A nuclear site's remote-operations team needs a tethered, tracked survey robot with a stereo mapping head on a mast, a core drill, an arm and a plough blade. People cannot stay in the damaged building long enough to map it, sample its concrete or clear debris. The team builds the robot itself and looks after it between sorties.

It works in the dark, in dust and on rubble, and is hosed down afterwards. If the supply or the stop signal fails, the tracks and a loaded arm must hold. The site's console and tether exist already. This is a premium product: reliability counts for more than price.

The maker is a special-machine shop with turning, welding, sheet work, milling and printing. Its suppliers cover castings, mouldings, gears, heat treatment, electronics and catalogue drives.

| Need | Target or limit |
|---|---|
| Volume | 1 a year |
| Travelling size, arm folded, head forward | at most 1,600 long, 950 wide, 1,400 mm high |
| Mass | at most 600 kg |
| Clearance between the tracks | at least 50 mm |
| Slope; speed | 40° up and down; 5 m/min |
| Mapping viewpoint, level | at least 0.85 m above the floor |
| Pan; tilt | ±150°; ±50° |
| Stereo baseline | sideways, settable from 170 to 270 mm; upright, at least 90 mm |
| Arm | lifts 45 kg at 0.9 m from its shoulder |
| Blade | pushes 3.5 kN at its lip |
| Concrete cores, from walls and floors | at least 20 mm across, 50 mm long; bits with G1/2 thread |
| Gamma dose over its life (Cs-137) | 10 kGy |
| Supply | 300 V DC, and 120 V for lighting; 3.9 kW in all |
| Cleaning | hose |

The designer's answer:

## What slope, load and dose ask for

I budget 450 kg. The sized units add up to more: tracks 2 × 133, frame 71, shield and electronics 62, mast 14, head and lamps 19, drill 30, turret 12, arm 13, blade 26, or 513 kg. I use the larger figure.

- Climbing 40°: 513 × 9.81 × sin 40° = 3.2 kN.
- Arm at full stretch, 1.018 m: 45 × 9.81 × 1.018 = 449 N m. Its own 13 kg, about 0.45 m out, add 57, so the shoulder needs 506 N m.
- Dose: optical encoders will not last, and ordinary electronics may not. Resolvers and potentiometers measure the main joints, and the motor drives, control board and mapping cameras are shielded.

## Where everything sits

A sealed hull lies between two track units. The mast stands at the rear, so that the head sees arm and blade. The arm's turret is front right, the drill lies along the right side, and the heavy shield box sits on the hull's floor.

| Choice | Taken | Rejected, and why |
|---|---|---|
| Track motor | fore and aft, through a bevel pair | in line: can and lid are 183 mm long, with 142 mm from reducer to midline |
| Motor drives | on board, shielded | at the console: 13 motors need 39 phase cores in the tether |
| Core drill | own bed and feed | on the arm: 1 kN at 1.018 m is 1,018 N m, and the shoulder peaks at 700 |
| Shoulder and elbow | slim hinge reducers | the tracks' reducer: rated 245 N m, against 506 at the shoulder |
| Electronics shield | 12 mm tungsten alloy | 20 mm: far less dose, but over 30 kg more |

## Tracks that carry, climb and push

Each chain has 60 links of 41.4 mm and 30 shoes. The 16-tooth sprocket has a pitch radius of 106 mm. A 400 W motor drives it through 3:1 bevels and a 108:1 cycloidal reducer. At 55°/s the robot does 6.1 m/min.

Seven spool rollers a side run on the shoes and guide the chain between their cheeks. The peak chain pull, 600 / 0.106 = 5.7 kN, overhangs the hub and puts about 10 kN on the outer taper roller bearing. Screws draw the idler forward to tension the chain.

## Torque, axis by axis

| Axis | Needs | Rated / peak |
|---|---|---|
| Each track, 40° | 3.235 kN / 2 × 0.1061 m = 172 N m | 245 / 600 |
| Pan, tilt | 19 kg at most 0.17 m out: 32 N m | 50 / 120 |
| Turret, arm across a 40° slope | 506 × sin 40° = 325 N m | 245 / 600 |
| Shoulder | 506 N m | 600 / 700 |
| Elbow | 45 kg at 0.433 m, and forearm: 199 N m | 360 / 700 |
| Wrist | 45 kg at 0.238 m, and hand: 107 N m | 110 / 140 |
| Wrist roll | 45 kg, 10 mm off axis: 4.4 N m | 5 / 11 |
| Blade actuator | 3.5 kN × 149 / 76 mm = 6.9 kN, and about 0.8 for the blade's weight: 7.7 kN | 8 / 10 kN |
| Drill spindle | 1 kN × 0.5 friction × 14 mm = 7 N m | 15 / 40 |
| Drill feed | 1 kN to cut; 1.8 kN to snap a core of strong concrete | 1 / 1.5 kN |

The arm's link is two 10 mm aluminium plates, 56 high. Through the screw holes beside the shoulder they have about 6,300 mm³ of section modulus: 506 N m gives 80 N/mm². Dowels carry the joint torque into the plates.

The claw's actuator gives 600 N. Each finger gets about 3.7 N m, or roughly 100 N at 35 mm from its pivot. A heavy load therefore needs a bail, round which the fingertips cross.

## Seeing in three directions

Two eyes side by side give depth on upright edges, and a third below gives it on level ones. That makes the head L-shaped. Rows of tapped holes set the sideways baseline from 150 to 300 mm and the upright one to 105, 155 or 165. Each camera sits in lead and looks round a 45° mirror, so the lens does not face the scene directly.

The mast is a 70 × 5 tube. On a 40° slope the unit on top bends it by about 130 N m at its cable hole. About 10,000 mm³ of section modulus remains there, so the stress is 13 N/mm².

## Coring walls and floors

The carriage runs 250 mm on two 25 mm rods. Motor, gearhead and spindle hang on one force sensor, so all thrust and torque pass through it. The bed has three seats: stowed, across the hatch for walls, and upright on the front deck for floors. In the working seats the bit reaches 96 mm past the left track, or 72 mm into the floor.

At 30 kg the drill could slip from the hands and crush a hand or foot, so a hoist changes its seat. Two M8 eyes on the shell carry it level. They stand over its centre of mass while the carriage is forward, where the bed's screws can be reached. A third eye, in the solid rear cap, carries it upright with the carriage back; the feed's brake then holds the bed. Each eye is rated for 140 kg in line with its shank.

## Making one machine

One a year pays for no casting or stamping tools. Flat, bent, turned and milled pieces carry nearly everything; the pads need only a simple mould.

| Pieces | Material | Process and what it asks |
|---|---|---|
| Hull, walls, decks, track plates, shoes, blade | stainless 304 | laser and brake; straight bends, welded frame |
| Rollers, axles, hubs, shafts | stainless 303 | turned; seats ground, splines hobbed |
| Sprockets, fingers, hand base | stainless 420 | hardened, then bores or journals ground |
| Motor cans, gear cases, head housing, arm's link and forearm | aluminium 6061-T6 | turned or milled; cutter radii in pockets |
| Drill bed | aluminium 5052-H32 | laser and folded |
| Camera and mirror shields | brass C360 | milled skins, poured full of lead |
| Chain guides | phosphor bronze | milled |
| Pads; gaskets | EPDM | moulded onto the shoes; laser-cut |
| Circuit boards | FR4 | etched |

I buy motors, reducers, bearings, seals, chain, belts, lamps, cameras, drives, actuators and cut tungsten plates.

## Power, cables and stopping

A converter makes 48 V and 24 V from the 300 V. A chopper burns what the tracks return downhill. Two stop channels each hold a contactor and a safe-torque-off line. Spring brakes or self-locking screws are there to hold every loaded axis: a track brake gives 2 × 3 × 108 = 648 N m at its sprocket, before losses.

The shield's cables rise through its lid and turn under a tungsten roof, so no straight path leads in. One torsion cable twists inside the mast. The arm, drill and track cables hang in outside loops with plugs.

## Building and servicing it

Weld the frame and build each track on its inner plate. Bolt both on, then fit shield box, supply, panel and blade. Lower in the front deck with its turret, close deck and hatch, and add mast, drill, arm and head. The hatch opens with the mast standing, but the drill must come off it first. The head comes off by three screws and one plug.

## Check against the brief

| Target | Verdict |
|---|---|
| Volume | met: no piece needs volume tooling |
| Size | met: 1,427 long with the blade lowered, 860 wide, 1,264 high at the worst tilt |
| Mass | met by estimate, 513 kg, but 63 over my budget |
| Clearance | met: 59 mm, under the sprocket hubs |
| Slope | torque met, 172 of 245 N m; grip to be tested, since it needs a friction of 0.84: rubber on dusty concrete usually gives less, so the pads need more bite, or the robot a hauling line |
| Speed | met: 6.1 m/min |
| Viewpoint | met: lowest eye at 927 mm, with the widest upright baseline |
| Pan, tilt | met: ±170°, ±60° |
| Baselines | met: 150 to 300 mm, and 105, 155 or 165 mm |
| Arm | rated torque met at 1.018 m for loads whose bail hangs at the claw's centre, the special gearheads to be tested; missed for smooth loads: these need self-closing tongs that hang from the claw by a bail and grip by the load's own weight. At full stretch the tongs weigh more than the wrist has in hand, but at 0.9 m link and forearm can rise by 22° and the hand slope down, which leaves 0.54 m under the claw: with 5 kg of tongs, 50 × 9.81 × 0.18 m = 88 N m |
| Blade | actuator not shown: 7.7 of its 8 kN rests on an estimated weight, without debris lying on the blade. Both must be weighed, and a stronger actuator fitted if its load then passes 8 kN; tracks need a friction of 0.70, to be tested |
| Cores | size met: 24 mm across, up to 68 long, and the nose is G1/2; snapping the core off missed in strong concrete: 452 mm² at about 4 N/mm² takes 1.8 kN, over the feed's peak of 1.5 kN, so the feed needs a stronger drive, then a test |
| Dose | missed with ordinary electronics, which mostly fail below 1 kGy: before scatter, 11 % reaches drives and control board (1.1 kGy), 24 % the mapping cameras (2.4 kGy); converter, chopper, sensor package, driving camera, video board, force amplifier and the front 14 mm of the mapping lenses are unshielded and take all 10 kGy. Each of these units must be a type tested to its own dose, scatter included, or be renewed before a dosimeter beside it reaches the dose it was tested to. The drill's PTFE-lined guide bushes break down sooner, and must become plain bronze |
| Supply | to be tested; the controller lets all axes together draw at most 55 A at 48 V. With 200 W at 24 V and a converter of 90 % efficiency that takes (2,640 + 200) / 0.9 = 3,156 W, and 600 W of lamps make it 3.76 kW |
| Hose | to be tested, once the drill's ball screw has bellows and its rear bearing seals: both lie open to water and dust |
| Holding on a stop | track brakes met, 648 N m against 172; loaded arm to be tested: the shoulder motor's brake needs 506 / (250 × 2 × 12) = 0.08 N m, and the turret's, across a 40° slope, 325 / (108 × 2 × 12) = 0.13 N m; the ratings of the arm's brakes are still to be had |

These weak spots stay open:

- The hinge reducers and the wrist gearhead are specials, smaller than catalogue units of their torque. I estimate 690 N/mm² at the hinge's tooth roots at peak, which its maker must prove.
- The wrist has only 3 % in hand at its rated torque, with the load at the claw's centre. A bail that lies over 7 mm nearer the fingertips, or over 11 mm off the hand's axis, calls on the peak torque of wrist or roll, so the bail needs a shape that keeps it within both distances.
- With the full load stretched out across a slope of more than about 29°, the turret works above its rating. It needs a larger reducer, or a controller that bars such lifts.
- The shoulder rises past 50° only with the drill parked.
- The drill changes seats by hoist, before a sortie, so each sortie cores either walls or floors; I have to ask the team whether that will do. Turning it upright takes a second hook, in its rear eye.
- The blade is 780 wide, 80 less than the robot, and leaves a strip before each track. To clear that too, it must grow to at least 860.

The model below still has a claw without tongs and electronics not proved for their dose. Both hold up its release, as do the open points above. For the tongs I have to work out jaws that suit the team's smooth loads, a latch that opens and closes them without a hand, and a place to carry them. For the electronics I have to find each unit's dose with scatter, and a type tested to it.

design.py (build123d, millimetres) builds the pieces and their assembly, and ends with product, the parts list, where each made piece names the folder of its shop programs. Part 1 of 6:

FILE: design.py
"""A tethered, tracked survey robot with a stereo mapping head on a mast, a core drill, an arm and a plough blade.

x points to the robot's right, y forward, z up. The file runs: sizes, features, pieces, assembly plan, assembly, product.
"""

import math
from contextlib import contextmanager
from functools import cache

from build123d import *


def circle(count, pitch_d, start=0):
    """Points on a bolt circle."""
    return [polar(pitch_d / 2, start + 360 * k / count) for k in range(count)]


def grid(xs, ys):
    return [(x, y) for x in xs for y in ys]


def polar(length, angle, origin=(0, 0)):
    return origin[0] + length * math.cos(math.radians(angle)), origin[1] + length * math.sin(math.radians(angle))


# ---------------------------------------------------------------- sizes: standards and fits
PITCH = {2: 0.4, 2.5: 0.45, 3: 0.5, 4: 0.7, 5: 0.8, 6: 1, 8: 1.25, 10: 1.5, 12: 1.5, 16: 1.5, 20: 1.5, 25: 1.5}  # from M12 on, the glands' fine threads
GLANDS = {12: (7, 15, 22), 16: (11, 19, 25), 20: (14, 24, 30), 25: (18, 30, 35)}  # bore, across flats, height
SPOT_FACES = {12: 19, 16: 23}
CLEARANCE = {2: 2.4, 2.5: 2.9, 3: 3.4, 4: 4.5, 5: 5.5, 6: 6.6, 8: 9, 10: 11}
CAP_HEAD = {2: 3.8, 2.5: 4.5, 3: 5.5, 4: 7, 5: 8.5, 6: 10, 8: 13, 10: 16}
BUTTON_HEAD = {3: 5.7, 4: 7.6, 5: 9.5, 6: 10.5}
NYLOC = {5: (8, 4.7, 6.2), 8: (13, 6.8, 9.2)}  # across flats, height of the hexagon, height
HEX_HEAD, WASHER = (13, 5.3), (16, 8.4, 1.6)  # ISO 4017 and ISO 7089, M8
COUNTERBORE = {3: 6.5, 4: 8, 5: 10, 6: 11, 8: 15}
SUNK_HEAD = 2.24  # ISO 10642, times the thread
BEARINGS = {"708": (8, 22, 7), "6000": (10, 26, 8), "6004": (20, 42, 12), "6005": (25, 47, 12), "6205": (25, 52, 15),
            "6804": (20, 32, 7), "7205": (25, 52, 15), "32008": (40, 68, 19)}  # bore, outside, width
NUT_M40, NUT_M25 = (40, 58, 50, 9), (25, 38, 32, 7)  # KM8 and KM5: thread, outside, nose, width
K5, G6 = 0.01, -0.01  # a ground seat stands so much over the bore of a ring that turns under its load, and of one that stands still
SPLINE = (1, 34, 25)  # involute: module, teeth, and the hob's pressure angle
TIGHT = 0.02  # press fits
SLIP = 0.05  # pilots and running fits
BOND, FLAT = 0.04, 0.8  # the play of a bonded hub, and the depth of the flat that drives it
GAP = 0.1  # between the fixed and the moving part of a bought unit
CORD, CORD_GROOVE = 2, (2.5, 1.55)  # O-rings, and the width and depth of their grooves
GASKET_T, BEDDED, GASKET_HOLE = 1.5, 1.2, 5.2  # flat gaskets: free, screwed down, and their holes for M5
EDGE_BREAK = 0.3  # on the cut edges that a hand meets
BEND = 3.1  # a cable's least radius, in diameters

# ---------------------------------------------------------------- sizes: track unit
# Its frame: X along the track, Z outward from the inner plate's inboard face.
CHAIN_PITCH, TEETH, STRAIGHT_SHOES = 41.4, 16, 11  # ISO 487 S55 with K1 attachments
CHAIN_ROLLER, CHAIN_INSIDE, CHAIN_OUTSIDE, CHAIN_PLATE, CHAIN_WAY = 17.8, 22.2, 34, 17.2, 45  # the way passes the ends of its pins
TAB_RISE, TAB_LENGTH, TAB_SPAN, TAB_T = 11.7, 40, 76, 2.5
SHOE_BOLTS, TAB_NUT, PAD_HOLE = grid((0,), (-27, 27)), (10, 5), 13
PITCH_R = round(CHAIN_PITCH / 2 / math.sin(math.pi / TEETH), 1)
CHAIN_IN_R, SHOE_R = PITCH_R - CHAIN_ROLLER / 2, PITCH_R + TAB_RISE
HALF_BASE = STRAIGHT_SHOES * CHAIN_PITCH
SHOE_WIDTH, SHOE_HALF, SHOE_T, CLEAT = 176, 39, 3, 15
PAD_H, PAD_WEB, PAD_CENTRES, PAD_BASE, PAD_TOP = 18, 2, 86, (60, 78), (54, 56)
AXLE_Z = SHOE_R + SHOE_T + PAD_H
PLATE_R, PLATE_T, OUTER_T, PLATE_GAP = 110, 10, 8, 164
TRACK_MID, OUTER_PLATE_Z = PLATE_T + PLATE_GAP / 2, PLATE_T + PLATE_GAP
ROLLER_D, ROLLER_CHEEK, ROLLER_WAIST, ROLLER_HALF, ROLLER_TREAD = 90, 72, 46, 77, 36
ROLLER_RECESS, ROLLER_HUB = 70, 57  # the diameter of its hollow ends, and half its length over the bearings
ROLLER_XS = range(-312, 313, 104)
ROLLER_DROP = SHOE_R - ROLLER_D / 2
AXLE_SEATS = grid(ROLLER_XS, (-ROLLER_DROP, ROLLER_DROP))
SPACER_BAR = 25
GUIDE_LENGTH, GUIDE_WIDTH, GUIDE_CHEEK = 620, 56, 8
GUIDE_FLOOR = CHAIN_IN_R - GAP - ROLLER_DROP - SPACER_BAR / 2
GUIDE_BOLTS = grid((ROLLER_XS[1], ROLLER_XS[-2]), (0,))
IDLER_FLANGE, IDLER_HALF, IDLER_HOLES = 212, 29, circle(6, 124)
TAKE_UP_T, TAKE_UP_ENDS, TAKE_UP_BOLTS = 20, (-45, 50), grid((0,), (-22, 22))
TAKE_UP_ROOM = 1  # between an idler sleeve and its guide, whose plate keeps its rolled thickness
FRAME_BOLTS = grid((-182, 320), (-52, 52))  # all outside the hull
MOTOR_NOTCH = (-171, 80)  # in the side wall's heel: its floor's y, and its height
HUB_D, HUB_LENGTH, HUB_SPIGOT, HUB_NOSE, HUB_BOLTS = 160, 48, 100, 60, circle(6, 130)
HUB_BEARINGS = (-31, 33)
SEAL = (48, 68, 8)
SPROCKET_T, SPROCKET_TIP, SPROCKET_PILOT, SPROCKET_BOLTS = 20, 113, 50, circle(6, 74)
SPROCKET_Z = TRACK_MID - SPROCKET_T / 2
SPLINE_ZS, SPLINE_NECK = (-82, -54), 31.4  # its ends, and the run-out for the hob
REDUCER_D, REDUCER_LENGTH, REDUCER_PILOT, REDUCER_BOLTS = 124, 58, 90, circle(6, 106)
REDUCER_SPIGOT, SHIM_T = (50, 6), 0.5
CASE_Z = -HUB_LENGTH - REDUCER_LENGTH
CASE_HALF, CASE_REAR, CASE_FRONT, CASE_DEPTH, CASE_FLOOR, CASE_LID_T = 46, -44, 98, 86, 10, 6
CASE_BOLTS, CASE_LID_BOLTS = grid((-30, 30), (-30, 30)), grid((-38, 90), (-40, 40))
BEVEL_Z = CASE_Z - CASE_HALF
BEVEL_WHEEL_R, BEVEL_PINION_R, BEVEL_TOE = 33.75, 11.25, 0.68  # module 1.5, 45 and 15 teeth

# ---------------------------------------------------------------- sizes: motor cartridge of tracks, pan and tilt
CAN_D, CAN_WALL, CHAMBER_D, STATOR_D, STATOR_BORE, ROTOR_SEAT, HOLLOW = 76, 12, 70, 54, 33, 23.5, 16
TUBE_D, TUBE_BORE, TUBE_START, SLEEVE = 15, 14, -94, (7, 5.4, 10)  # what keeps the cables off spinning shafts and bare edges
HOLDER_D, HOLDER_T, HOLDER_MOUTH, HOLDER_BORED = 58, 8, 1.5, 3.5
TRACK_STEP, JOINT_STEP = 72, 42  # where the bearing shield lies, behind a long or a short stator
SHIELD_T, BRAKE_T, RESOLVER_T, CHAMBER_LENGTH, LID_SPIGOT = 10, 18, 10, 56, 8
SHIELD_BOLTS, BRAKE_BOLTS, LEAD_HOLE = circle(3, 62, 30), circle(3, 46, 60), circle(1, 45)
TRACK_NOSE, TRACK_NOSE_D, TRACK_FLANGE, TRACK_MOTOR_BOLTS = 40, 44, 8, circle(4, 84, 45)
CUP_BORE, CUP_LENGTH, CUP_FLOOR, CUP_FLAT, LID_GLAND_ZS = 56, 55, 4, 34, (39, 14)  # the track motor's lid, where its power and signal cables break out
RESOLVER_LEAD = circle(1, 42, 30)
WAVE_D, WAVE_LENGTH, WAVE_FACE, WAVE_BOLTS, OUTPUT_BOLTS, OUTPUT_BORE = 70, 30, 32, circle(6, 62), circle(4, 41, 45), 30

# ---------------------------------------------------------------- sizes: frame, in the robot's own y and z
FRAME_HALF, WALL_T, HULL_T = 248, 10, 4
INSIDE_HALF = FRAME_HALF - WALL_T
HULL_REAR, HULL_STEP_Y, HULL_FRONT, HULL_FLOOR, HULL_STEP_Z, HULL_TOP = -384, -160, 250, 100, 225, 359
RIM_Z, DECK_T, RISER_Y, LOW_RIM_Z, FRONT_DECK_T = 292, 8, 70, 230, 15
DECK_Z, FRONT_DECK_Z = RIM_Z + DECK_T, LOW_RIM_Z + FRONT_DECK_T
SEAT_Z, LOW_SEAT_Z = RIM_Z - BEDDED, LOW_RIM_Z - BEDDED  # the frame's faces under the decks' gaskets
RIM_XS = (WALL_T / 2 - FRAME_HALF, FRAME_HALF - WALL_T / 2)
DECK_YS, HATCH_YS, FRONT_DECK_YS = (-360, -270), (-230, -90, 50), (84, 122, 160, 198, 236)
HATCH_Y, GUTTER = -250, 1  # the decks' gutters have a gasket for a floor, and are open at both ends
LEDGE, LEDGE_BOLTS = (30, 8), grid((-150, -50, 50, 150), (-258, -242))
REAR_LEDGE, REAR_LEDGE_BOLTS = (16, 6), grid((-200, -140, -80, 130, 200), (-372,))
RISER_BOLTS = grid((-150, -50, 50, 150), (RISER_Y - WALL_T / 2,))
CROSS_XS = range(-175, 176, 70)  # the front deck's screws in sill and bearer
SILL, SILL_BOLTS = (22, 8), grid(CROSS_XS, FRONT_DECK_YS[:1])
BEARER, BEARER_BOLTS = (20, 50), grid(CROSS_XS, FRONT_DECK_YS[-1:])
PANEL_T, PANEL_H, PANEL_BOTTOM, PANEL_LEAN = 4, 114, (-424.5, 250), 8.5
RAIL_T, RAIL_BOLT_XS, HORN_BOLT_HEIGHTS = 10, (-162, -54, 54, 162), (20, 57, 94)
PANEL_PLUGS, TETHER_AT, TETHER_BOLTS = [(-170, 40), (-135, 40), (8, 78), (92, 78), (168, 78)], (-50, 72), grid((-17, 17), (-17, 17))
CONNECTOR_HOLE, DRILL_CABLE_AT, MAST_CABLE_AT, FEED_CABLE_AT, BOARD_T = 31, (-65, -174), (0, -205), (90, -150), 1.6
FUSE_AT, EARTH_AT, DRAIN_AT, TETHER_EYE, STUD = (-100, 20), (-14, 323), (-100, 170), (-400, 207), 10
CABLE_WAY, CABLE_WAY_Z, TRIM = (380, 23), 269, (1, 3)  # the hull's window, and the wall and the legs of its edge trim
BACKSHELL, BACKSHELL_SPOUT = (20, 17), (14, 14, 9)  # diameter and length; diameter, reach and height
# The shield box is a stainless casing, lined with tungsten. Of Cs-137 gamma, 12 of the alloy and 3 of steel pass 11 %: the 10 kGy that the robot is rated for leave 1.1 kGy inside.
SHIELD_ROOM, TUNGSTEN, SHIELD_Y = (300, 160, 82), 12, -55
CASING_T, CASING_END_T, STRAP, TRAY_T = 3, 10, (60, 4), 12
LID_SLOT, TUNNEL = ((-34, 150), (-16, 16)), (120, 13)  # the cables rise through the lid and turn under a roof: no straight line leads in
SHIELD_BOX_BOLTS, STRAP_BOLT_YS = grid((-130, 130), (-25, 25)), (-18, 18)
DRIVE_SIZE, DRIVE_XS, DRIVE_BOLTS = (24, 124, 54), (22, 50, 78, 106, 134), grid((0,), (-70, 70))
CONTROL_BOARD, CONTROL_X, CONTROL_BOLTS, STANDOFF = (140, 140), -72, grid((-64, 64), (-64, 64)), 10
BRAKE_PLUG = (-34, -54)
CONVERTER_SIZE, CONVERTER_AT, CONVERTER_BOLTS = (200, 130, 48), (-115, -262), grid((-108, 108), (-50, 50))
CONTACTORS, CONTACTOR_BOLTS = grid((50,), (-245, -298)), grid((-30, 30), (0,))
CHOPPER_SIZE, CHOPPER_AT, CHOPPER_BOLTS = (56, 164, 60), (205, -48), grid((0,), (-92, 92))
SENSOR_SIZE, SENSOR_AT, SENSOR_BOLTS = (108, 118, 60), (183, -166), grid((-40, 40), (0,))

# ---------------------------------------------------------------- sizes: blade, in the robot's own y and z
BLADE_WIDTH, BLADE_T, CREASE = 780, 5, (669, 281)
BLADE_TOP_ANGLE, BLADE_TOP, BLADE_WALL_ANGLE, BLADE_WALL = 37, 127, -70, 180
WEAR_WIDTH, WEAR_T, WEAR_BOLT_DOWN, WEAR_BOLT_XS = 50, 8, 163, (-340, -170, 0, 170, 340)
BRACE_T, BRACE_REACH, BRACE_LIP, RIB_T = 4, (82, 96), 24, 5  # the plate that closes the crease to a torque box, up the top and down the wall
BLADE_PIVOT, PUSH_ARM_T, PUSH_PLAY, PUSH_BUSH, BLADE_RANGE = (440, 140), 12, 2, (20, 25), (-23, 25)
RAM_X, RAM_HEEL, RAM_EYE, RAM_D, RAM_EYE_W, RAM_PIN, LUG_T = 165, (278, 212), (618, 303), 60, 20, 12, 8
RAM_BARREL = 258
RAM_LENGTH = math.dist(RAM_HEEL, RAM_EYE)
RAM_ANGLE = math.degrees(math.atan2(RAM_EYE[1] - RAM_HEEL[1], RAM_EYE[0] - RAM_HEEL[0]))
EYE_R = math.dist(BLADE_PIVOT, RAM_EYE)
EYE_ANGLE = math.degrees(math.atan2(RAM_EYE[1] - BLADE_PIVOT[1], RAM_EYE[0] - BLADE_PIVOT[0]))
RAM_RANGE = sorted(round(math.dist(RAM_HEEL, polar(EYE_R, EYE_ANGLE + a, BLADE_PIVOT)) - RAM_LENGTH, 1) for a in BLADE_RANGE)
LUG_GAP = RAM_EYE_W + 2

# ---------------------------------------------------------------- sizes: mast, pan/tilt unit and lamps
MAST_Y, MAST_D, MAST_WALL, MAST_TOP, COLLAR_T, COLLAR_SPIGOT = -335, 70, 5, 778, 12, 36
FOOT_T, FOOT_BOLTS = 12, grid((-52, 52), (-30, 42))
MAST_BOSS, MAST_GLAND_Z = (25, 14), 400
ANGLE_SENSOR, PAN_SENSOR_BOLTS, TILT_SENSOR_BOLTS, STUB_NOSE = (38, 10), circle(2, 48), circle(2, 58), (20, 14)
PAN_Z, PAN_LENGTH, TILT_Z = MAST_TOP + COLLAR_T + WAVE_FACE, 119, 1000
DRUM_D, YOKE_HALF, YOKE_T, YOKE_R, YOKE_REACH = 100, 100, 12, 86, 120
DRUM_FACE = YOKE_HALF - WAVE_FACE
DRUM_LENGTH, DRUM_SPIGOT, DRUM_LID_T, DRUM_LID_BOLTS, STUB_BOLTS = 163, 11, 4, circle(3, 85, 90), circle(3, 42)
STUB_FLOAT = 1  # the room behind the left yoke's bearing
SADDLE_BOLT_XS, SADDLE_CABLE_X, SADDLE_H, SADDLE_SCREWS = (0, 21), -21, 21, 6
JUNCTION_HALF, JUNCTION_H, JUNCTION_XS, JUNCTION_BOLTS, JUNCTION_CABLE_Z = 68, 36, (-80, -47), [(-14, 12), (14, -12)], -44
JUNCTION_BORED, JUNCTION_EARTH_Z, TERMINALS_Z, LEAD_ZS = 8.5, 18.5, -10, (33, 56, -33, -56)
BAR_SECTION, BAR_Y, BAR_BOLTS = (40, 12), 77, grid((-12, 12), (0,))
CLEAT_BAR, CLEAT_YS, CLEAT_BOLTS = (20, 16), (50, 2), grid((0,), (16, 29))  # the left plate carries the upper cleat only
BRACKET_W, BRACKET_T, BRACKET_Y, BRACKET_BACK, BRACKET_FRONT, BRACKET_TOP = 20, 8, 57, -68, 38, 232
BRACKET_BOLT_XS, LAMP_Y, LAMP_STEM, LAMP_D, LAMP_BOLT_YS = (-24, 16), 203, 22, 80, (-16, 16)
CAMERA_PLATE_T, CAMERA_PLATE_BOLTS, CAMERA_BOLTS = 4, grid((12, 46), (-74,)), grid((-10, 40), (-119,))

# ---------------------------------------------------------------- sizes: mapping head
# Its frame: Z forward from the rear face, Y up from the tilt axis, X to the robot's left.
HEAD_OUTLINE = [(-250, 145, 16), (-250, -68, 30), (-185, -125, 30), (-45, -125, 16), (-45, 40, 12), (215, 40, 16), (215, 145, 16)]
HEAD_DEPTH, HEAD_FLOOR, HEAD_WALL, HEAD_BOSS_R, POCKET_R, COVER_T = 92, 14, 6, 7.5, 11, 8
RIM_BOLTS = [(-241, 136), (-243, 55), (-243, -30), (-213, -91), (-165, -118), (-54, -116), (-52, 10), (12, 47), (205, 48), (206, 136), (12, 138), (-110, 138)]
CENTRE_EYE, BASELINE, UPRIGHT_BASELINE = (-125, 92), 160, 105
EYES = [(*CENTRE_EYE, 0), (CENTRE_EYE[0] + BASELINE, CENTRE_EYE[1], 180), (CENTRE_EYE[0], CENTRE_EYE[1] - UPRIGHT_BASELINE, 90)]
# Along its row of holes the left carrier gives baselines of 150 to 230, and 240 to 300 when it is turned round; the lower one, turned round, gives 155 and 165.
BASELINES, UPRIGHT_BASELINES, ROW_PITCH, ROW_HOLES = (150, 300), (UPRIGHT_BASELINE, 165), 10, ((0,), range(-7, 7), (0, 8, 9))
CARRIER_T, CARRIER_W, CARRIER_BACK, OPTIC_Z, CARRIER_BOLTS = 3, 60, -91, 37, grid((-70,), (-36, 36))
LEAD, CAMERA_BOARD, SHIELD_SIDE, SHIELD_CUP, SHIELD_CAP = 12.5, 32, 58, 32, 13
SKIN, CAP_LEAD = 2, 40  # the shields are brass skins, tinned and poured full of lead; they pass 24 % of Cs-137 gamma
SHIELD_SCREWS, MIRROR_SIZE, MIRROR_BOLTS = [(-21, -21), (21, 21)], (56, 50, 3), grid((12,), (-14, 14))
CAMERA_SCREWS = [(-11, 11), (11, -11)]  # they draw the camera onto its shield's floor
FILTER_OFFSET, FILTER_D, FILTER_WHEEL_T, FILTER_MOTOR_BOLTS = 19, 16, 3, grid((0,), (-13, 13))
VIEW, VIEW_R, GLASS_LAP, GLASS_T, BEZEL_RIM, BEZEL_T = (62, 48), 8, 6, 4, (9, 16), 7.5  # VIEW passes the lens's 35 degrees
OPENINGS = {"Centre": VIEW, "Left": (VIEW[0] + BASELINES[1] - BASELINES[0], VIEW[1]), "Lower": (VIEW[1] + UPRIGHT_BASELINES[1] - UPRIGHT_BASELINE, VIEW[0])}
VIDEO_BOARD, VIDEO_AT, VIDEO_BOLTS, HEAD_SOCKET_X = (72, 90), (-199, -2), grid((-31, 31), (-40, 40)), 172
HEAD_PLUG, CAMERA_PLUGS, FILTER_PLUG = (-24, 28), ((-5, 22), (10, 34), (4, -23)), (26, 20)  # on the video board

# ---------------------------------------------------------------- sizes: core drill
DRILL_X, DRILL_REAR, DRILL_Z, FEED = 188, -400, 516, (-60, 190)
BED_X, BED_HALF, BED_Z, BED_H, BED_T, BED_LENGTH, BLOCK_T, LEG_T = 137.5, 97.5, 386, 46, 3, 396, 16, 28
POST_D, POSTS, FLOOR_SPACER = 32, [(90, -358), (114, -322), (180, -332)], (20, 8)
DRILL_FOOT, DRILL_FOOT_BOLTS, UPRIGHT_BOLTS = (50, 12), grid((-48, 48), (384,)), grid((-45, 45), (-8, -82))
ROD_D, ROD_XS, ROD_SEAT, SCREW_Z, FEED_CENTRES = 25, (-73, 73), 20, 411, 48
CARRIAGE_START, CARRIAGE_LENGTH, CARRIAGE_BOTTOM, CARRIAGE_BORED, NUT_BOLTS = BLOCK_T - FEED[0], 122, -17, 20, grid((-16, 16), (0,))
CARRIAGE_END, CARRIAGE_RELIEF, GUIDE_BUSH = CARRIAGE_START + CARRIAGE_LENGTH, (112, 3), (28, 25)
BED_BOLTS, AMPLIFIER_BOLTS = [(8, -8), (8, 10), (BED_LENGTH + 7, 13), (BED_LENGTH + LEG_T - 7, 13)], grid((-56,), (-42, 42))
FEED_MOTOR_BOLTS, LEG_BOLT_XS, GEAR_COVER_BOLTS = circle(3, 31, 90), (-70, 70), grid((-24, 24), (-FEED_CENTRES / 2,))
GEAR_KEY, GEAR_POCKET, GEAR_COVER_T, GEAR_COVER_RECESS = (3, 3, 8, 1.8), 53, 4, 1.5
GEAR_MODULE, GEAR_TEETH, GEAR_FACE, BACKLASH, SCREW_LEAD = 1, 48, 10, 0.08, 5
# The drill's own frame: Z forward from the rear plate's back, X to the robot's left.
SHELL_D, SHELL_BORE, SHELL_FLAT, END_T, SHELL_END, DOME = 148, 124, 72, 12, 283, 18
SHELL_BOLTS, SHELL_FOOT_ZS, WING = circle(4, 136, 20), (105, 165), (148, 26)
STRIP_ANGLE, STRIP_ZS, STRIP_BOLT_ZS = 125, (75, 280), (95, 260)
HOIST_ANGLE, HOIST_ZS, HOIST_REAR, HOIST_SPOT = 75, (95, 265), (20, -33), (26, 5)  # the lifting eyes: two over the drill's centre of mass with the carriage forward, and one behind it, on a spot face
LIFTING_EYE = (13, 20, 6, 36, 20, 8)  # DIN 580, M8: thread, collar and its height, ring, bore, thickness
DRILL_BOX, DRILL_BOX_Z, DRILL_BOX_BOLTS = (220, 128, 62), 230, grid((-92, 40), (0,))
DRILL_BOX_LID_BOLTS = grid((-103, 103), (-57, 57))
FORCE_SENSOR, FORCE_INNER_BOLTS, FORCE_OUTER_BOLTS = (80, 24), circle(4, 44), circle(4, 68, 45)
NOSE_SIDE, NOSE_END, SPINDLE_BEARINGS, BIT = 96, 455, (335, 432), (32, 90)
COLLAR_LENGTH, SPANNER, CORE_D = 14, 27, 24
PLANET_BOLTS, DRILL_MOTOR_BOLTS, PLANET_LENGTH, PILLAR = circle(4, 110, 45), circle(4, 91, 45), 58, (10, 15)
SPINDLE_SEAL = (32, 52, 8)
G_HALF = (20.955, 1.814)  # G1/2, the thread of core bits

# ---------------------------------------------------------------- sizes: arm
TURRET_AT, COLUMN_D, COLUMN_TOP, TURRET_HEAD_D, TURRET_HEAD_T, TURRET_FACE = (175, 160), 78, 355, 92, 18, 218
TURRET_LEVEL = TURRET_FACE + HUB_LENGTH  # the turret has the reducer, lock nut and bearings of a track drive
TURRET_BEARINGS, TURRET_BOLTS, NUT_ROOM = (TURRET_LEVEL + HUB_BEARINGS[0], 328), circle(6, 106, 30), 72
MOTOR_PLATE_T, MOTOR_SUNK, ARM_CONNECTOR_AT = 16, 10, (62, 198)
HINGE_D, HINGE_HALF, HINGE_RING, HINGE_LUG = 66, 40, 32, 38
HINGE_BOLTS, HINGE_DOWELS, HINGE_DOWEL = [polar(20, angle) for angle in (60, 120, 240, 300)], circle(2, 40), (8, 20)  # the dowels carry the torque
FOOT_SCREWS, FOREARM_SCREWS = grid((-31, 31), (-10, 10)), grid((-18, 18), (-10.5, 10.5))
FOOT_DOWELS, FOOT_DOWEL = grid((-18, 18), (0,)), (10, 20)  # the dowels carry the turret's torque
DOWEL_PLAY = 0.04  # in the holes that slide over a pair of pressed dowels: it takes up the scatter of their distance
FOOT_NOTCH, FOOT_NOTCH_Y = (40, 8.5), 24.2  # the screws' heads lie in two notches, since no counterbore reaches past the long shaft
SHOULDER_Z = COLUMN_TOP + 1 + TURRET_HEAD_T + HINGE_LUG
LINK, LINK_R, LINK_T, BELT_CENTRES, SHOULDER_ANGLE, ELBOW_ANGLE = 585, 28, 10, 94.4, -2, 111
LINK_TUBE, LINK_TUBE_BOLTS, LINK_WINDOW = (140, 430, 50, 6), grid((157, 420), (-12, 12)), (250, 405, 32)
TRUNK_X, ELBOW_CABLE_X = 185, 385  # the glands on the link's left side
LINK_PAD, LINK_PAD_X, LINK_PAD_BOLTS = (66, 50, 6), 200, grid((-20, 20), (0,))
CAP_D, CAP_BOLTS, TAIL_COVER_T = 52, circle(6, 44, 30), 2
ARM_MOTOR, ARM_MOTOR_BOLTS, PLUG_D = (46, 78), circle(3, 32, 0), 24
BIG_PULLEY, SMALL_PULLEY, BELT_W, BELT_COVER_H, BELT_COVER_BOLTS = 43.7, 21.45, 16, 26, grid((42, 60), (0,))  # T5, 28 and 14 teeth
# Along the forearm, from the elbow.
FOREARM_D, HAND_D, HAND_END, WRIST, WRIST_ROOM = 72, 36, 403, 195, 30  # the wrist lies where the cone is wide enough for its gearhead
FOREARM_START, FOREARM_SPIGOT, WRIST_HALF, WRIST_BOLTS = HINGE_LUG + 8, 56, 17, circle(4, 24, 45)
WRIST_MOTOR_D, WRIST_MOTOR_BACK, WRIST_SEAT_Z, WRIST_HEAD_D, WRIST_OUTPUT_D = 46, 97, 120, 52, 36
ROLL_D, ROLL_START, ROLL_FACE, ROLL_BOLTS, FORK_NOSE = 36, 246, 319, circle(6, 16), 352
FOREARM_CABLE_Z, FORK_CABLE_Z, LOOP_ANGLE, LEAD_ROOM = 85, 236, 135, (30, 229)  # the hand's cable loops past the wrist on its front left
NEEDLES, NEEDLE_ZS, GRIP_D = (30, 37, 14), (320, 338), 22  # HK 3014 RS
GRIP_FACE, GRIP_BOLTS, JAW_START, JAW_W = 378, grid((-8.5, 8.5), (0,)), 383, 15
CLAW_CENTRE, CLAW_R, CLAW_T, FINGER_PIVOT, FINGER_TAIL, FINGER_RANGE = 433, 31, 10, (11, 398), 19, (-14, 50)
CLAW_OPEN, CLAW_ARC, TONGUE_END = 10, (-70, 62), 92
FINGER_PIN, CROSS_PIN, WRIST_PIN, WRIST_PINS, TAIL = (5, 24), (5, 14), (6, 50), circle(2, 22), (15.5, 15)
GRIP_PIN_Z = FINGER_PIVOT[1] - FINGER_PIVOT[0] * math.tan(math.radians(FINGER_TAIL))
GRIP_RANGE = [round(FINGER_PIVOT[1] + FINGER_PIVOT[0] * math.tan(math.radians(a - FINGER_TAIL)) - GRIP_PIN_Z, 2) for a in FINGER_RANGE]


# ---------------------------------------------------------------- features
UNDER = Rot(180, 0, 0)
BASED = (Align.CENTER, Align.CENTER, Align.MIN)


def top(points, z=0):
    """Seats that look up, at height z."""
    return [Pos(x, y, z) for x, y in points]


def under(points, z=0):
    return [Pos(x, y, z) * UNDER for x, y in points]


def facing(point, normal):
    return Plane(point, z_dir=normal).location


def radial(count, d, z, start=0):
    """Seats that look outward, round a diameter."""
    return [facing((x, y, z), (x, y, 0)) for x, y in circle(count, d, start)]


def within(frame, places):
    return [frame * place for place in places]


def within_each(frames, place):
    return [frame * place for frame in frames]


def moved(points, by):
    return [(x + by[0], y + by[1]) for x, y in points]


def outline(*corners):
    """A face through corners (x, y), or (x, y, radius) where it is rounded; a negative radius is a chamfer."""
    points, bends = [Vector(*c[:2]) for c in corners], []
    for k, corner in enumerate(corners):
        at, size = points[k], corner[2] if len(corner) > 2 else 0
        back, on = (points[k - 1] - at).normalized(), (points[(k + 1) % len(points)] - at).normalized()
        half = math.radians(back.get_angle(on)) / 2
        reach = size / math.tan(half) if size > 0 else -size
        crown = at + (back + on).normalized() * (size / math.sin(half) - size) if size > 0 else None
        bends.append((at + back * reach, crown, at + on * reach))
    edges = []
    for (start, crown, end), following in zip(bends, bends[1:] + bends[:1]):
        if start != end:
            edges.append(Edge.make_three_point_arc(start, crown, end) if crown else Edge.make_line(start, end))
        if end != following[0]:
            edges.append(Edge.make_line(end, following[0]))
    return Face(Wire(edges))


def strip(points, t, r):
    """The section of a bent sheet: one face runs through the points, the metal lies to their left, r is the inside radius."""
    spots = [Vector(*p) for p in points]
    ways = [(b - a).normalized() for a, b in zip(spots, spots[1:])]
    near, far = [], []
    for spot, before, after in zip(spots, ways[:1] + ways, ways + ways[-1:]):
        left, turn_left = Vector(-before.Y - after.Y, before.X + after.X) / (1 + before.dot(after)), before.cross(after).Z
        radii = (0, 0) if abs(turn_left) < 1e-9 else (r + t, r) if turn_left > 0 else (r, r + t)
        near.append((spot.X, spot.Y, radii[0]))
        far.append(((spot + left * t).X, (spot + left * t).Y, radii[1]))
    return outline(*near, *far[::-1])


def plate(face, start, end, plane=Plane.XY, mode=Mode.ADD):
    """Extrudes a face between two heights over a plane."""
    extrude(plane.offset(start) * face, amount=end - start, dir=plane.z_dir, mode=mode)


def fold(part, points, t, r, start, end, plane=Plane.XY):
    """A sheet that is bent along a path, between two heights over a plane."""
    part.folds = (points, t, r, plane)
    plate(strip(points, t, r), start, end, plane)


def turn(part, *corners, edge=0.5):
    """Revolves corners (diameter, z) or (diameter, z, radius) about Z; square outside corners get a lead-in chamfer."""
    points = [Vector(c[0] / 2, c[1]) for c in corners]
    sense = sum(a.cross(b).Z for a, b in zip(points, points[1:] + points[:1]))
    section = []
    for k, corner in enumerate(corners):
        before, after = points[k] - points[k - 1], points[(k + 1) % len(points)] - points[k]
        square = before.cross(after).Z * sense > 0 and before.get_angle(after) > 75 and corner[0] > 0
        room = min(before.length, after.length)
        section.append((corner[0] / 2, corner[1], corner[2] if len(corner) > 2 else -edge * (square and room > 2.2 * edge)))
    part.section = outline(*section)
    revolve(Plane.XZ * part.section, Axis.Z)


def rod(d, start, end, at=(0, 0), mode=Mode.ADD):
    with Locations((*at, start)):
        Cylinder(d / 2, end - start, align=BASED, mode=mode)


def block(xs, ys, zs, mode=Mode.ADD):
    with Locations((sum(xs) / 2, sum(ys) / 2, sum(zs) / 2)):
        Box(xs[1] - xs[0], ys[1] - ys[0], zs[1] - zs[0], mode=mode)


def disc(d, at=(0, 0)):
    return Pos(*at) * Face(Wire.make_circle(d / 2))


def hexagon(flats):
    return outline(*circle(6, flats / math.cos(math.pi / 6)))


def oblong(xs, ys, r=0):
    return outline((xs[0], ys[0], r), (xs[1], ys[0], r), (xs[1], ys[1], r), (xs[0], ys[1], r))


def centred(width, height, r=0):
    return oblong((-width / 2, width / 2), (-height / 2, height / 2), r)


def hole(part, seats, steps, **record):
    """Sinks a hole of steps (diameter, depth) at each seat, and keeps it in the piece's hole table for the programs."""
    if not hasattr(part, "blank"):
        part.blank, part.holes = part.part, []
    lead = max(steps[0][0] / 4, 1) if "head" in record else 0  # a head's seat on a curved face opens above it
    corners = [(0, lead), (steps[0][0] / 2, lead), *((d / 2, -depth) for d, depth in steps[not lead:])]
    cutter = Solid.revolve(Plane.XZ * outline(*corners, *[(0, corners[-1][1])] * (corners[-1][0] > 0)), 360, Axis.Z)
    add([seat * cutter for seat in seats], mode=Mode.SUBTRACT)
    part.holes += [{"seat": seat, **record} for seat in seats]


def drill(part, seats, d, depth, reamed=False):
    hole(part, seats, [(d, 0), (d, depth)], d=d, depth=depth, reamed=reamed)


def clear(part, seats, m, depth, sunk=False, bored=0):
    """A screw's clearance hole: plain, countersunk, or counterbored so deep."""
    d = CLEARANCE[m]
    if sunk:
        head = SUNK_HEAD * m
        hole(part, seats, [(head, 0), (d, (head - d) / 2), (d, depth)], d=d, depth=depth, head=head, sunk=True)
    elif bored:
        hole(part, seats, [(COUNTERBORE[m], 0), (COUNTERBORE[m], bored), (d, bored), (d, depth)], d=d, depth=depth, head=COUNTERBORE[m], bored=bored)
    else:
        drill(part, seats, d, depth)


def tap(part, seats, m, grip, through=False):
    """A thread for a screw that enters it by grip; a blind one has the tap's run-out and the drill's point below."""
    core, threaded = m - PITCH[m], grip if through else grip + 1.5 * PITCH[m]
    depth = threaded if through else threaded + 2 * PITCH[m]
    foot = [] if through else [(core, threaded), (core, depth), (0, depth + 0.3 * core)]
    hole(part, seats, [(m, 0), (m, threaded), *foot], d=core, depth=depth, tap=m, threaded=threaded)


def dress(part, t):
    """Breaks the cut edges of a sheet that is too long to tumble, before its holes."""
    def square(edge):
        one, other = (face.normal_at(edge @ 0.5) for face in part.faces() if edge in face.edges())
        return one.get_angle(other) > 45

    part.blank, part.holes = part.part, []
    chamfer([edge for edge in part.edges() if abs(edge.length - t) > 0.001 and square(edge)], EDGE_BREAK)


def press_seat(number, light=False):
    """The bore and the depth of a seat that a bearing is pressed into."""
    _, outside, width = BEARINGS[number]
    return outside - (TIGHT if outside > 40 and not light else TIGHT / 2), width


def involute_teeth(module, count, pressure, thinner, root_r, tip_r):
    """The section of a gear or spline, whose teeth are so much thinner than half the pitch."""
    def involute(angle):
        return math.tan(angle) - angle

    pitch_r, angle, edges = module * count / 2, math.radians(pressure), []
    radii = (root_r, pitch_r, tip_r)
    halves = [math.degrees((math.pi * module / 2 - thinner) / (2 * pitch_r) + involute(angle) - involute(math.acos(pitch_r * math.cos(angle) / r))) for r in radii]
    for middle in (360 * (k + 0.25) / count for k in range(count)):
        rising, falling = ([polar(r, middle + way * half) for r, half in zip(radii, halves)] for way in (-1, 1))
        edges += [Edge.make_three_point_arc(*rising), Edge.make_line(rising[-1], falling[-1]), Edge.make_three_point_arc(*falling[::-1]),
                  Edge.make_line(falling[0], polar(root_r, middle + 360 / count - halves[0]))]
    return Face(Wire(edges))


def keyway(key, d, z):
    """The seat of a DIN 6885 A key (width, height, length, depth of its seat) on the +X side of a shaft."""
    plate(centred(key[0] - TIGHT, key[2], (key[0] - TIGHT) / 2), d / 2 - key[3], d / 2 + 1, Plane.YZ.shift_origin((0, 0, z)), Mode.SUBTRACT)


def flat(d, start, end):
    """The driving flat on the +X side of a shaft."""
    block((d / 2 - FLAT, d), (-d, d), (start, end), Mode.SUBTRACT)


def flatted_bore(d, start, end):
    """The bore of a bought hub, for a shaft with a flat."""
    plate(disc(d + BOND) & oblong((-d, (d + BOND) / 2 - FLAT), (-d, d)), start, end, mode=Mode.SUBTRACT)


def finished(part):
    """The piece, with what the programs need: its shape before drilling, its turned section, its bends and its hole table."""
    piece = part.part
    piece.shop = {fact: getattr(part, fact, None) for fact in ("blank", "section", "folds")} | {"holes": getattr(part, "holes", [])}
    return piece


# ---------------------------------------------------------------- standard parts
@cache
def make_screw(standard):
    kind, size = standard.split()
    d, length = (float(v) for v in size[1:].split("x"))
    with BuildPart() as screw:
        tip = [(0, -length), (0.8 * d, -length), (d, 0.1 * d - length)]
        if kind == "ISO4017":
            turn(screw, *tip, (d, 0), (0, 0), edge=0)
            plate(hexagon(HEX_HEAD[0]), 0, HEX_HEAD[1])
            return screw.part
        if kind == "ISO4762":
            height = d
            turn(screw, *tip, (d, 0), (CAP_HEAD[d], 0), (CAP_HEAD[d], d, -0.1 * d), (0, d), edge=0)
        elif kind == "ISO7380":
            height = 0.55 * d
            turn(screw, *tip, (d, 0), (BUTTON_HEAD[d], 0), (BUTTON_HEAD[d], 0.1 * d), (1.3 * d, height, 0.6 * d), (0, height), edge=0)
        else:
            height = 0
            turn(screw, *tip, *([(d, 0)] if kind == "ISO4026" else [(d, -0.62 * d), (SUNK_HEAD * d, 0)]), (0, 0), edge=0)
        key = {"ISO4762": 0.8, "ISO4026": 0.5}.get(kind, 0.6) * d
        plate(hexagon(key), height - 0.4 * d, height, mode=Mode.SUBTRACT)
    return screw.part


@cache
def make_nut(m):
    """ISO 7040, with a nylon insert."""
    flats, body, height = NYLOC[m]
    with BuildPart() as nut:
        plate(hexagon(flats) - disc(m), 0, body)
        plate(disc(0.9 * flats) - disc(m), body, height)
    return nut.part


@cache
def make_ring(outside, bore, width):
    """Bearing rings, bushes, seals, magnets and discs."""
    with BuildPart() as ring:
        turn(ring, (bore, 0), (outside, 0), (outside, width), (bore, width), edge=0)
    return ring.part


def make_seal(shaft, seat, width):
    """Drawn free: its lips and its rim press."""
    return make_ring(seat + 0.2, shaft - 0.4, width)


def groove(loop, z):
    """The groove of an O-ring that runs along a face's edge."""
    width, depth = CORD_GROOVE
    plate(offset(loop, width / 2, mode=Mode.PRIVATE) - offset(loop, -width / 2, mode=Mode.PRIVATE), z - depth, z, mode=Mode.SUBTRACT)


def make_o_ring(loop):
    """Drawn free, on the floor of a groove in the face z = 0."""
    path = Pos(0, 0, CORD / 2 - CORD_GROOVE[1]) * loop.outer_wire()
    with BuildPart() as ring:
        sweep(Plane(path @ 0, z_dir=path % 0) * disc(CORD), path)
    return ring.part


def make_bearing(number, outer):
    bore, outside, width = BEARINGS[number]
    race = bore + (0.4 if number == "32008" else 0.32) * (outside - bore)
    return make_ring(outside, race + GAP, width) if outer else make_ring(race, bore, width)


@cache
def make_lock_nut(thread, outside, nose, width):
    with BuildPart() as nut:
        turn(nut, (thread, 0), (outside, 0), (outside, width - 2), (nose, width), (thread, width), edge=0)
        with PolarLocations(outside / 2, 4):
            Box(5, 6, 2 * width, mode=Mode.SUBTRACT)
    return nut.part


@cache
def make_key(width, height, length, sunk):
    """Z = 0 is the shaft's surface; its length lies along Y."""
    with BuildPart() as key:
        plate(centred(width, length, width / 2), -sunk, height - sunk)
    return key.part


@cache
def make_dowel(d, length):
    with BuildPart() as dowel:
        turn(dowel, (0, 0), (d, 0), (d, length), (0, length), edge=d / 10)
    return dowel.part


@cache
def make_gland(m):
    bore, flats, height = GLANDS[m]
    neck, dome = m - 0.8, flats + 2.2
    with BuildPart() as gland:
        turn(gland, (bore, -8), (m, -8), (m, 0), (neck, 0), (neck, 5.5), (dome, 5.5), (dome, height - 5), (neck, height), (bore, height), edge=0)
        plate(hexagon(flats) - disc(m - 2), 0, 3.5)
    return gland.part


PLUG_ENDS = (-8, 25)


@cache
def make_plug():
    """A sealed socket on an M16 x 1.5 thread, with its cable's plug screwed on."""
    with BuildPart() as plug:
        turn(plug, (0, PLUG_ENDS[0]), (16, PLUG_ENDS[0]), (16, 5.5), (21, 5.5), (21, 17), (17, 17), (15, PLUG_ENDS[1]), (0, PLUG_ENDS[1]), edge=0)
        plate(hexagon(19), 0, 3.5)
    return plug.part


@cache
def make_standoff():
    with BuildPart() as standoff:
        plate(hexagon(5.5), 0, STANDOFF)
        rod(3, -6, 0)
        tap(standoff, [Pos(0, 0, STANDOFF)], 3, 5)
    return finished(standoff)


@cache
def make_e_clip():
    with BuildPart() as clip:
        turn(clip, (9, 0), (18.5, 0), (18.5, 1.1), (9, 1.1), edge=0)
        block((0, 10), (-3.8, 3.8), (0, 1.1), Mode.SUBTRACT)
    return clip.part


# ---------------------------------------------------------------- track unit
SPROCKET_AT, IDLER_AT = (-HALF_BASE, 0), (HALF_BASE, 0)
GUIDE_SEATS = moved(TAKE_UP_BOLTS, IDLER_AT)
PAD_SEAT = Pos(0, SHOE_T) * Rot(-90, 0, 0)  # on a shoe


def round_the_track(per_pitch):
    """Frames on the line between the wheels' centres, X along the chain and Y outward: at each shoe (1) or each chain pin (2)."""
    lead = 0.5 if per_pitch == 1 else 0
    step, angle = 2 * CHAIN_PITCH / per_pitch, 720 / TEETH / per_pitch
    half = [Pos((k + lead) * step - HALF_BASE, 0, 0) for k in range(STRAIGHT_SHOES * per_pitch)]
    half += [Pos(HALF_BASE, 0, 0) * Rot(0, 0, -(k + lead) * angle) for k in range(TEETH // 4 * per_pitch)]
    return half + within(Rot(0, 0, 180), half)


@cache
def make_inner_plate():
    with BuildPart() as side:
        plate(centred(2 * (HALF_BASE + PLATE_R), 2 * PLATE_R, PLATE_R), 0, PLATE_T)
        rod(HUB_SPIGOT + 0.3, 0, PLATE_T, SPROCKET_AT, Mode.SUBTRACT)
        dress(side, PLATE_T)
        clear(side, under(AXLE_SEATS + GUIDE_SEATS), 8, PLATE_T, sunk=True)
        clear(side, under(moved(HUB_BOLTS, SPROCKET_AT)), 8, PLATE_T)
        tap(side, under(FRAME_BOLTS), 10, PLATE_T, through=True)
    return finished(side)


@cache
def make_outer_plate():
    with BuildPart() as side:
        plate(centred(2 * (HALF_BASE + PLATE_R), 2 * PLATE_R, PLATE_R), 0, OUTER_T)
        dress(side, OUTER_T)
        clear(side, top(AXLE_SEATS + GUIDE_SEATS, OUTER_T), 8, OUTER_T, sunk=True)
    return finished(side)


@cache
def make_chain():
    """Each attachment has two captive nuts for its shoe."""
    tabs = [frame * Pos(0, SHOE_R) * Rot(-90, 0, 0) * seat for frame in round_the_track(1) for seat in top(SHOE_BOLTS)]
    with BuildPart() as chain:
        with BuildSketch() as links:
            SlotCenterToCenter(2 * HALF_BASE, 2 * PITCH_R + CHAIN_PLATE)
            SlotCenterToCenter(2 * HALF_BASE, 2 * PITCH_R - CHAIN_PLATE, mode=Mode.SUBTRACT)
            with Locations(within_each(round_the_track(1), Pos(0, (PITCH_R + SHOE_R) / 2))):
                Rectangle(TAB_LENGTH, TAB_RISE)
        plate(links.sketch, CHAIN_INSIDE / 2, CHAIN_OUTSIDE / 2)
        plate(links.sketch, -CHAIN_OUTSIDE / 2, -CHAIN_INSIDE / 2)
        with Locations(within_each(round_the_track(2), Pos(0, PITCH_R))):
            Cylinder(CHAIN_ROLLER / 2, CHAIN_INSIDE)
        with Locations(within_each(round_the_track(1), Pos(0, SHOE_R - TAB_T / 2))):
            Box(TAB_LENGTH, TAB_T, TAB_SPAN)
        with Locations(within_each(tabs, Pos(0, 0, -TAB_T - TAB_NUT[1] / 2))):
            Box(TAB_NUT[0], TAB_NUT[0], TAB_NUT[1])
        tap(chain, tabs, 6, TAB_T + TAB_NUT[1], through=True)
    return finished(chain)

@cache
def make_shoe():
    """A slat with its leading edge bent up as a cleat."""
    with BuildPart() as shoe:
        fold(shoe, [(-SHOE_HALF, 0), (SHOE_HALF, 0), (SHOE_HALF, CLEAT)], SHOE_T, 4, -SHOE_WIDTH / 2, SHOE_WIDTH / 2)
        clear(shoe, within(PAD_SEAT, top(SHOE_BOLTS)), 6, SHOE_T)
    return finished(shoe)


@cache
def make_pad():
    """It is vulcanised onto its blasted and primed shoe; the shoe's screws lie at the bottom of its two holes."""
    with BuildPart() as pad:
        plate(centred(PAD_BASE[0] + 2, SHOE_WIDTH, 2), 0, PAD_WEB)
        for y in (-PAD_CENTRES / 2, PAD_CENTRES / 2):
            loft([Pos(0, y, PAD_WEB) * centred(*PAD_BASE, 4), Pos(0, y, PAD_H) * centred(*PAD_TOP, 3)], ruled=True)
        for at in SHOE_BOLTS:
            with Locations(at):
                Cone(PAD_HOLE / 2 - 0.5, PAD_HOLE / 2, PAD_H, align=BASED, mode=Mode.SUBTRACT)
    return finished(pad)


@cache
def make_road_roller():
    """A spool: its two treads run on the shoes, and its cheeks guide the chain when the robot skids round."""
    seat, width = press_seat("6004", light=True)
    half = [(ROLLER_WAIST, CHAIN_WAY / 2), (ROLLER_CHEEK, CHAIN_WAY / 2, -1.5), (ROLLER_CHEEK, ROLLER_HALF - ROLLER_TREAD), (ROLLER_D, ROLLER_HALF - ROLLER_TREAD, -1.5),
            (ROLLER_D, ROLLER_HALF, -1.5), (ROLLER_RECESS, ROLLER_HALF), (ROLLER_RECESS, ROLLER_HUB, 3), (seat, ROLLER_HUB), (seat, ROLLER_HUB - width), (30, ROLLER_HUB - width)]
    with BuildPart() as roller:
        turn(roller, *half, *((c[0], -c[1], *c[2:]) for c in half[::-1]))
    return finished(roller)


def axle_corners(number, shoulder_d, shoulder_z, end_d):
    """A standing axle: the inner rings slide on, between its shoulders and two sleeves."""
    seat, _, width = BEARINGS[number]
    half = [(shoulder_d, shoulder_z), (seat + G6, shoulder_z), (seat + G6, shoulder_z + width + 1), (end_d, shoulder_z + width + 2), (end_d, PLATE_GAP / 2), (0, PLATE_GAP / 2)]
    return [*half, *((d, -z) for d, z in half[::-1])]


@cache
def make_roller_axle():
    with BuildPart() as axle:
        turn(axle, *axle_corners("6004", 25, ROLLER_HUB - BEARINGS["6004"][2], 19.8))
        tap(axle, [Pos(0, 0, PLATE_GAP / 2), UNDER * Pos(0, 0, PLATE_GAP / 2)], 8, 12)
    return finished(axle)


def axle_sleeve(outside, bore, length):
    with BuildPart() as sleeve:
        turn(sleeve, (bore, 0), (outside, 0), (outside, length), (bore, length))
    return finished(sleeve)


@cache
def make_roller_sleeve():
    return axle_sleeve(25, 20, PLATE_GAP / 2 - ROLLER_HUB)


@cache
def make_idler_sleeve():
    return axle_sleeve(31, 25, PLATE_GAP / 2 - TAKE_UP_T - IDLER_HALF - TAKE_UP_ROOM)


@cache
def make_track_spacer():
    with BuildPart() as spacer:
        Box(SPACER_BAR, SPACER_BAR, PLATE_GAP)
        tap(spacer, [Pos(0, 0, PLATE_GAP / 2), UNDER * Pos(0, 0, PLATE_GAP / 2)], 8, 12)
        tap(spacer, [facing((0, SPACER_BAR / 2, 0), (0, 1, 0))], 6, 9)
    return finished(spacer)


@cache
def make_chain_guide():
    with BuildPart() as guide:
        plate(centred(GUIDE_LENGTH, GUIDE_WIDTH, 6), 0, GUIDE_FLOOR + GUIDE_CHEEK)
        plate(centred(GUIDE_LENGTH, CHAIN_WAY), GUIDE_FLOOR, GUIDE_FLOOR + GUIDE_CHEEK, mode=Mode.SUBTRACT)
        clear(guide, top(GUIDE_BOLTS, GUIDE_FLOOR), 6, GUIDE_FLOOR, sunk=True)
    return finished(guide)


@cache
def make_idler():
    seat, width = press_seat("6205", light=True)
    half = [(2 * CHAIN_IN_R - GAP, CHAIN_WAY / 2), (IDLER_FLANGE, CHAIN_WAY / 2, -1.5), (IDLER_FLANGE, IDLER_HALF, -1.5), (seat, IDLER_HALF), (seat, IDLER_HALF - width), (40, IDLER_HALF - width)]
    with BuildPart() as idler:
        turn(idler, *half, *((c[0], -c[1], *c[2:]) for c in half[::-1]))
        drill(idler, top(IDLER_HOLES, IDLER_HALF), 45, 2 * IDLER_HALF)
    return finished(idler)


@cache
def make_idler_axle():
    with BuildPart() as axle:
        turn(axle, *axle_corners("6205", 31, IDLER_HALF - BEARINGS["6205"][2], 24.8))
        tap(axle, [facing((12.4, 0, z * (PLATE_GAP - TAKE_UP_T) / 2), (1, 0, 0)) for z in (-1, 1)], 10, 24.8, through=True)
    return finished(axle)


@cache
def make_take_up_guide():
    """The idler axle's end slides in its slot, drawn forward by the take-up screw."""
    with BuildPart() as guide:
        plate(oblong(TAKE_UP_ENDS, (-32, 32), 5) - oblong((-30, TAKE_UP_ENDS[1] - 15), (-12.6, 12.6), 6), -TAKE_UP_T / 2, TAKE_UP_T / 2)
        tap(guide, top(TAKE_UP_BOLTS, TAKE_UP_T / 2), 8, TAKE_UP_T, through=True)
        clear(guide, [facing((TAKE_UP_ENDS[1], 0, 0), (1, 0, 0))], 10, 15)
    return finished(guide)


@cache
def make_sprocket():
    seat = CHAIN_ROLLER / 2 + 0.2
    with BuildPart() as sprocket:
        with BuildSketch():
            Circle(SPROCKET_TIP)
            with PolarLocations(PITCH_R, TEETH):
                Circle(seat, mode=Mode.SUBTRACT)
                Polygon(polar(seat, 120), polar(seat, -120), polar(16, -30, polar(seat, -120)), polar(16, 30, polar(seat, 120)), align=None, mode=Mode.SUBTRACT)
            with PolarLocations(64, 6, 30):
                Circle(12, mode=Mode.SUBTRACT)
            Circle(SPROCKET_PILOT / 2, mode=Mode.SUBTRACT)
        extrude(amount=SPROCKET_T)
        clear(sprocket, top(SPROCKET_BOLTS, SPROCKET_T), 10, SPROCKET_T)
    return finished(sprocket)


@cache
def make_hub():
    """The reducer's pilot bore runs down to the inner bearing, and leaves room for the lock nut's socket."""
    seat, width = press_seat("32008")
    inner, outer = HUB_BEARINGS
    with BuildPart() as hub:
        turn(hub, (REDUCER_PILOT, -HUB_LENGTH), (HUB_D, -HUB_LENGTH, 8), (HUB_D, 0), (HUB_SPIGOT, 0), (HUB_SPIGOT, HUB_NOSE), (seat, HUB_NOSE),
             (seat, outer), (60, outer), (60, inner + width), (seat, inner + width), (seat, inner), (REDUCER_PILOT, inner))
        tap(hub, top(HUB_BOLTS), 8, 12)
        tap(hub, under(REDUCER_BOLTS, -HUB_LENGTH), 8, 16)
    return finished(hub)


def threaded_seat(bore, start, shoulder):
    """The thread of a lock nut, and the seat of two bearings behind it."""
    return [(bore, start, -1.2), (bore, start + 14), (bore + K5, start + 15), (bore + K5, shoulder)]


SPLINE_PITCH_R = SPLINE[0] * SPLINE[1] / 2
SPLINE_ROOT_R, SPLINE_TIP_R = SPLINE_PITCH_R - 1.25 * SPLINE[0], SPLINE_PITCH_R + SPLINE[0]


def splined_end(level):
    """The corners of a shaft's end in the cycloidal reducer, up to its lock nut; level is the height of the track drive's frame."""
    (end, run_out), nut = (level + z for z in SPLINE_ZS), level + HUB_BEARINGS[0] - 10
    return [(0, end), (2 * SPLINE_TIP_R, end), (2 * SPLINE_TIP_R, run_out, 0), (SPLINE_NECK, run_out), (SPLINE_NECK, nut)]


def spline(level):
    teeth = involute_teeth(*SPLINE, SLIP, SPLINE_ROOT_R, SPLINE_TIP_R + 0.1)
    plate(disc(2 * SPLINE_TIP_R + 2) - teeth, *(level + z for z in SPLINE_ZS), mode=Mode.SUBTRACT)


@cache
def make_sprocket_shaft():
    """Its inner end has the M40 x 1.5 thread of the lock nut, and the spline that the reducer drives."""
    bore, _, width = BEARINGS["32008"]
    nut, shoulder, flange = HUB_BEARINGS[0] - 10, HUB_BEARINGS[1] + width, SPROCKET_Z - 15
    with BuildPart() as shaft:
        turn(shaft, *splined_end(0), *threaded_seat(bore, nut, shoulder), (SEAL[0], shoulder), (SEAL[0], flange),
             (96, flange), (96, SPROCKET_Z), (SPROCKET_PILOT - SLIP, SPROCKET_Z), (SPROCKET_PILOT - SLIP, TRACK_MID), (0, TRACK_MID))
        spline(0)
        tap(shaft, top(SPROCKET_BOLTS, SPROCKET_Z), 10, 15, through=True)
    return finished(shaft)


@cache
def make_track_reducer_case():
    with BuildPart() as case:
        spigot, low = REDUCER_SPIGOT[0] - SLIP, CASE_Z - REDUCER_SPIGOT[1]
        turn(case, (30 + GAP, low), (spigot, low, -0.5), (spigot, CASE_Z), (REDUCER_D, CASE_Z, 5), (REDUCER_D, -HUB_LENGTH), (REDUCER_PILOT - SLIP, -HUB_LENGTH), (REDUCER_PILOT - SLIP, 4 - HUB_LENGTH),
             (70 + GAP, 4 - HUB_LENGTH), (70 + GAP, CASE_Z + 42 + GAP), (84 + GAP, CASE_Z + 42 + GAP), (84 + GAP, CASE_Z + 22), (30 + GAP, CASE_Z + 22), edge=0)
        clear(case, under(REDUCER_BOLTS, CASE_Z), 8, REDUCER_LENGTH, bored=9)
        tap(case, under(CASE_BOLTS, CASE_Z), 6, 10)
    return finished(case)


def keyed_bore(d, key, start, end):
    """The bore of a bought hub, with its keyway on the +X side."""
    rod(d, start, end, mode=Mode.SUBTRACT)
    block((0, d / 2 + key[1] / 2), (-(key[0] + SLIP) / 2, (key[0] + SLIP) / 2), (start, end), Mode.SUBTRACT)


@cache
def make_track_reducer_output():
    with BuildPart() as output:
        rod(70, CASE_Z + 22 + GAP, 3.5 - HUB_LENGTH)
        rod(84, CASE_Z + 22 + GAP, CASE_Z + 42)
        plate(involute_teeth(*SPLINE, 0, SPLINE_ROOT_R + 0.25, SPLINE_TIP_R + 0.2), SPLINE_ZS[0] - 1, 0, mode=Mode.SUBTRACT)
    return output.part


@cache
def make_track_reducer_input():
    with BuildPart() as shaft:
        turn(shaft, (0, BEVEL_Z + 9), (15, BEVEL_Z + 9), (15, CASE_Z - 17), (30, CASE_Z - 17), (30, CASE_Z + 22), (0, CASE_Z + 22), edge=0)
        flat(15, BEVEL_Z, CASE_Z - 17)
        tap(shaft, under([(0, 0)], BEVEL_Z + 9), 6, 10)
    return finished(shaft)


WHEEL_TOE, WHEEL_BACK, PINION_TOE, PINION_BACK = BEVEL_TOE * BEVEL_PINION_R + 0.2, CASE_HALF - 17 - SHIM_T, BEVEL_TOE * BEVEL_WHEEL_R, 46 - SHIM_T
WHEEL_SHIM, PINION_SHIM = (21, 15.1, SHIM_T), (16, 10.1, SHIM_T)  # DIN 988
WHEEL_WASHER, PINION_WASHER = (18, 6.4, 1.6), (12, 4.3, 1)  # ISO 7093


@cache
def make_bevel_wheel():
    """Drawn to its pitch cone, with the apex at the origin. The shims behind wheel and pinion are chosen for backlash and tooth contact."""
    heel, toe, back = BEVEL_PINION_R + 0.2, WHEEL_TOE, WHEEL_BACK
    with BuildPart() as wheel:
        turn(wheel, (0, toe), (2 * BEVEL_TOE * BEVEL_WHEEL_R, toe), (2 * BEVEL_WHEEL_R, heel), (2 * BEVEL_WHEEL_R - 4, 20), (30, 20),
             (30, back), (0, back), edge=0)
        flatted_bore(15, 0, CASE_HALF)
    return wheel.part


@cache
def make_bevel_pinion():
    with BuildPart() as pinion:
        turn(pinion, (0, PINION_TOE), (2 * BEVEL_TOE * BEVEL_PINION_R, PINION_TOE), (2 * BEVEL_PINION_R, BEVEL_WHEEL_R),
             (19, BEVEL_WHEEL_R + 2), (19, PINION_BACK), (0, PINION_BACK), edge=0)
        flatted_bore(10, 0, PINION_BACK)
    return pinion.part


TRACK_MOTOR = Plane((CASE_FRONT, 0, BEVEL_Z), x_dir=(0, 0, -1), z_dir=(1, 0, 0)).location
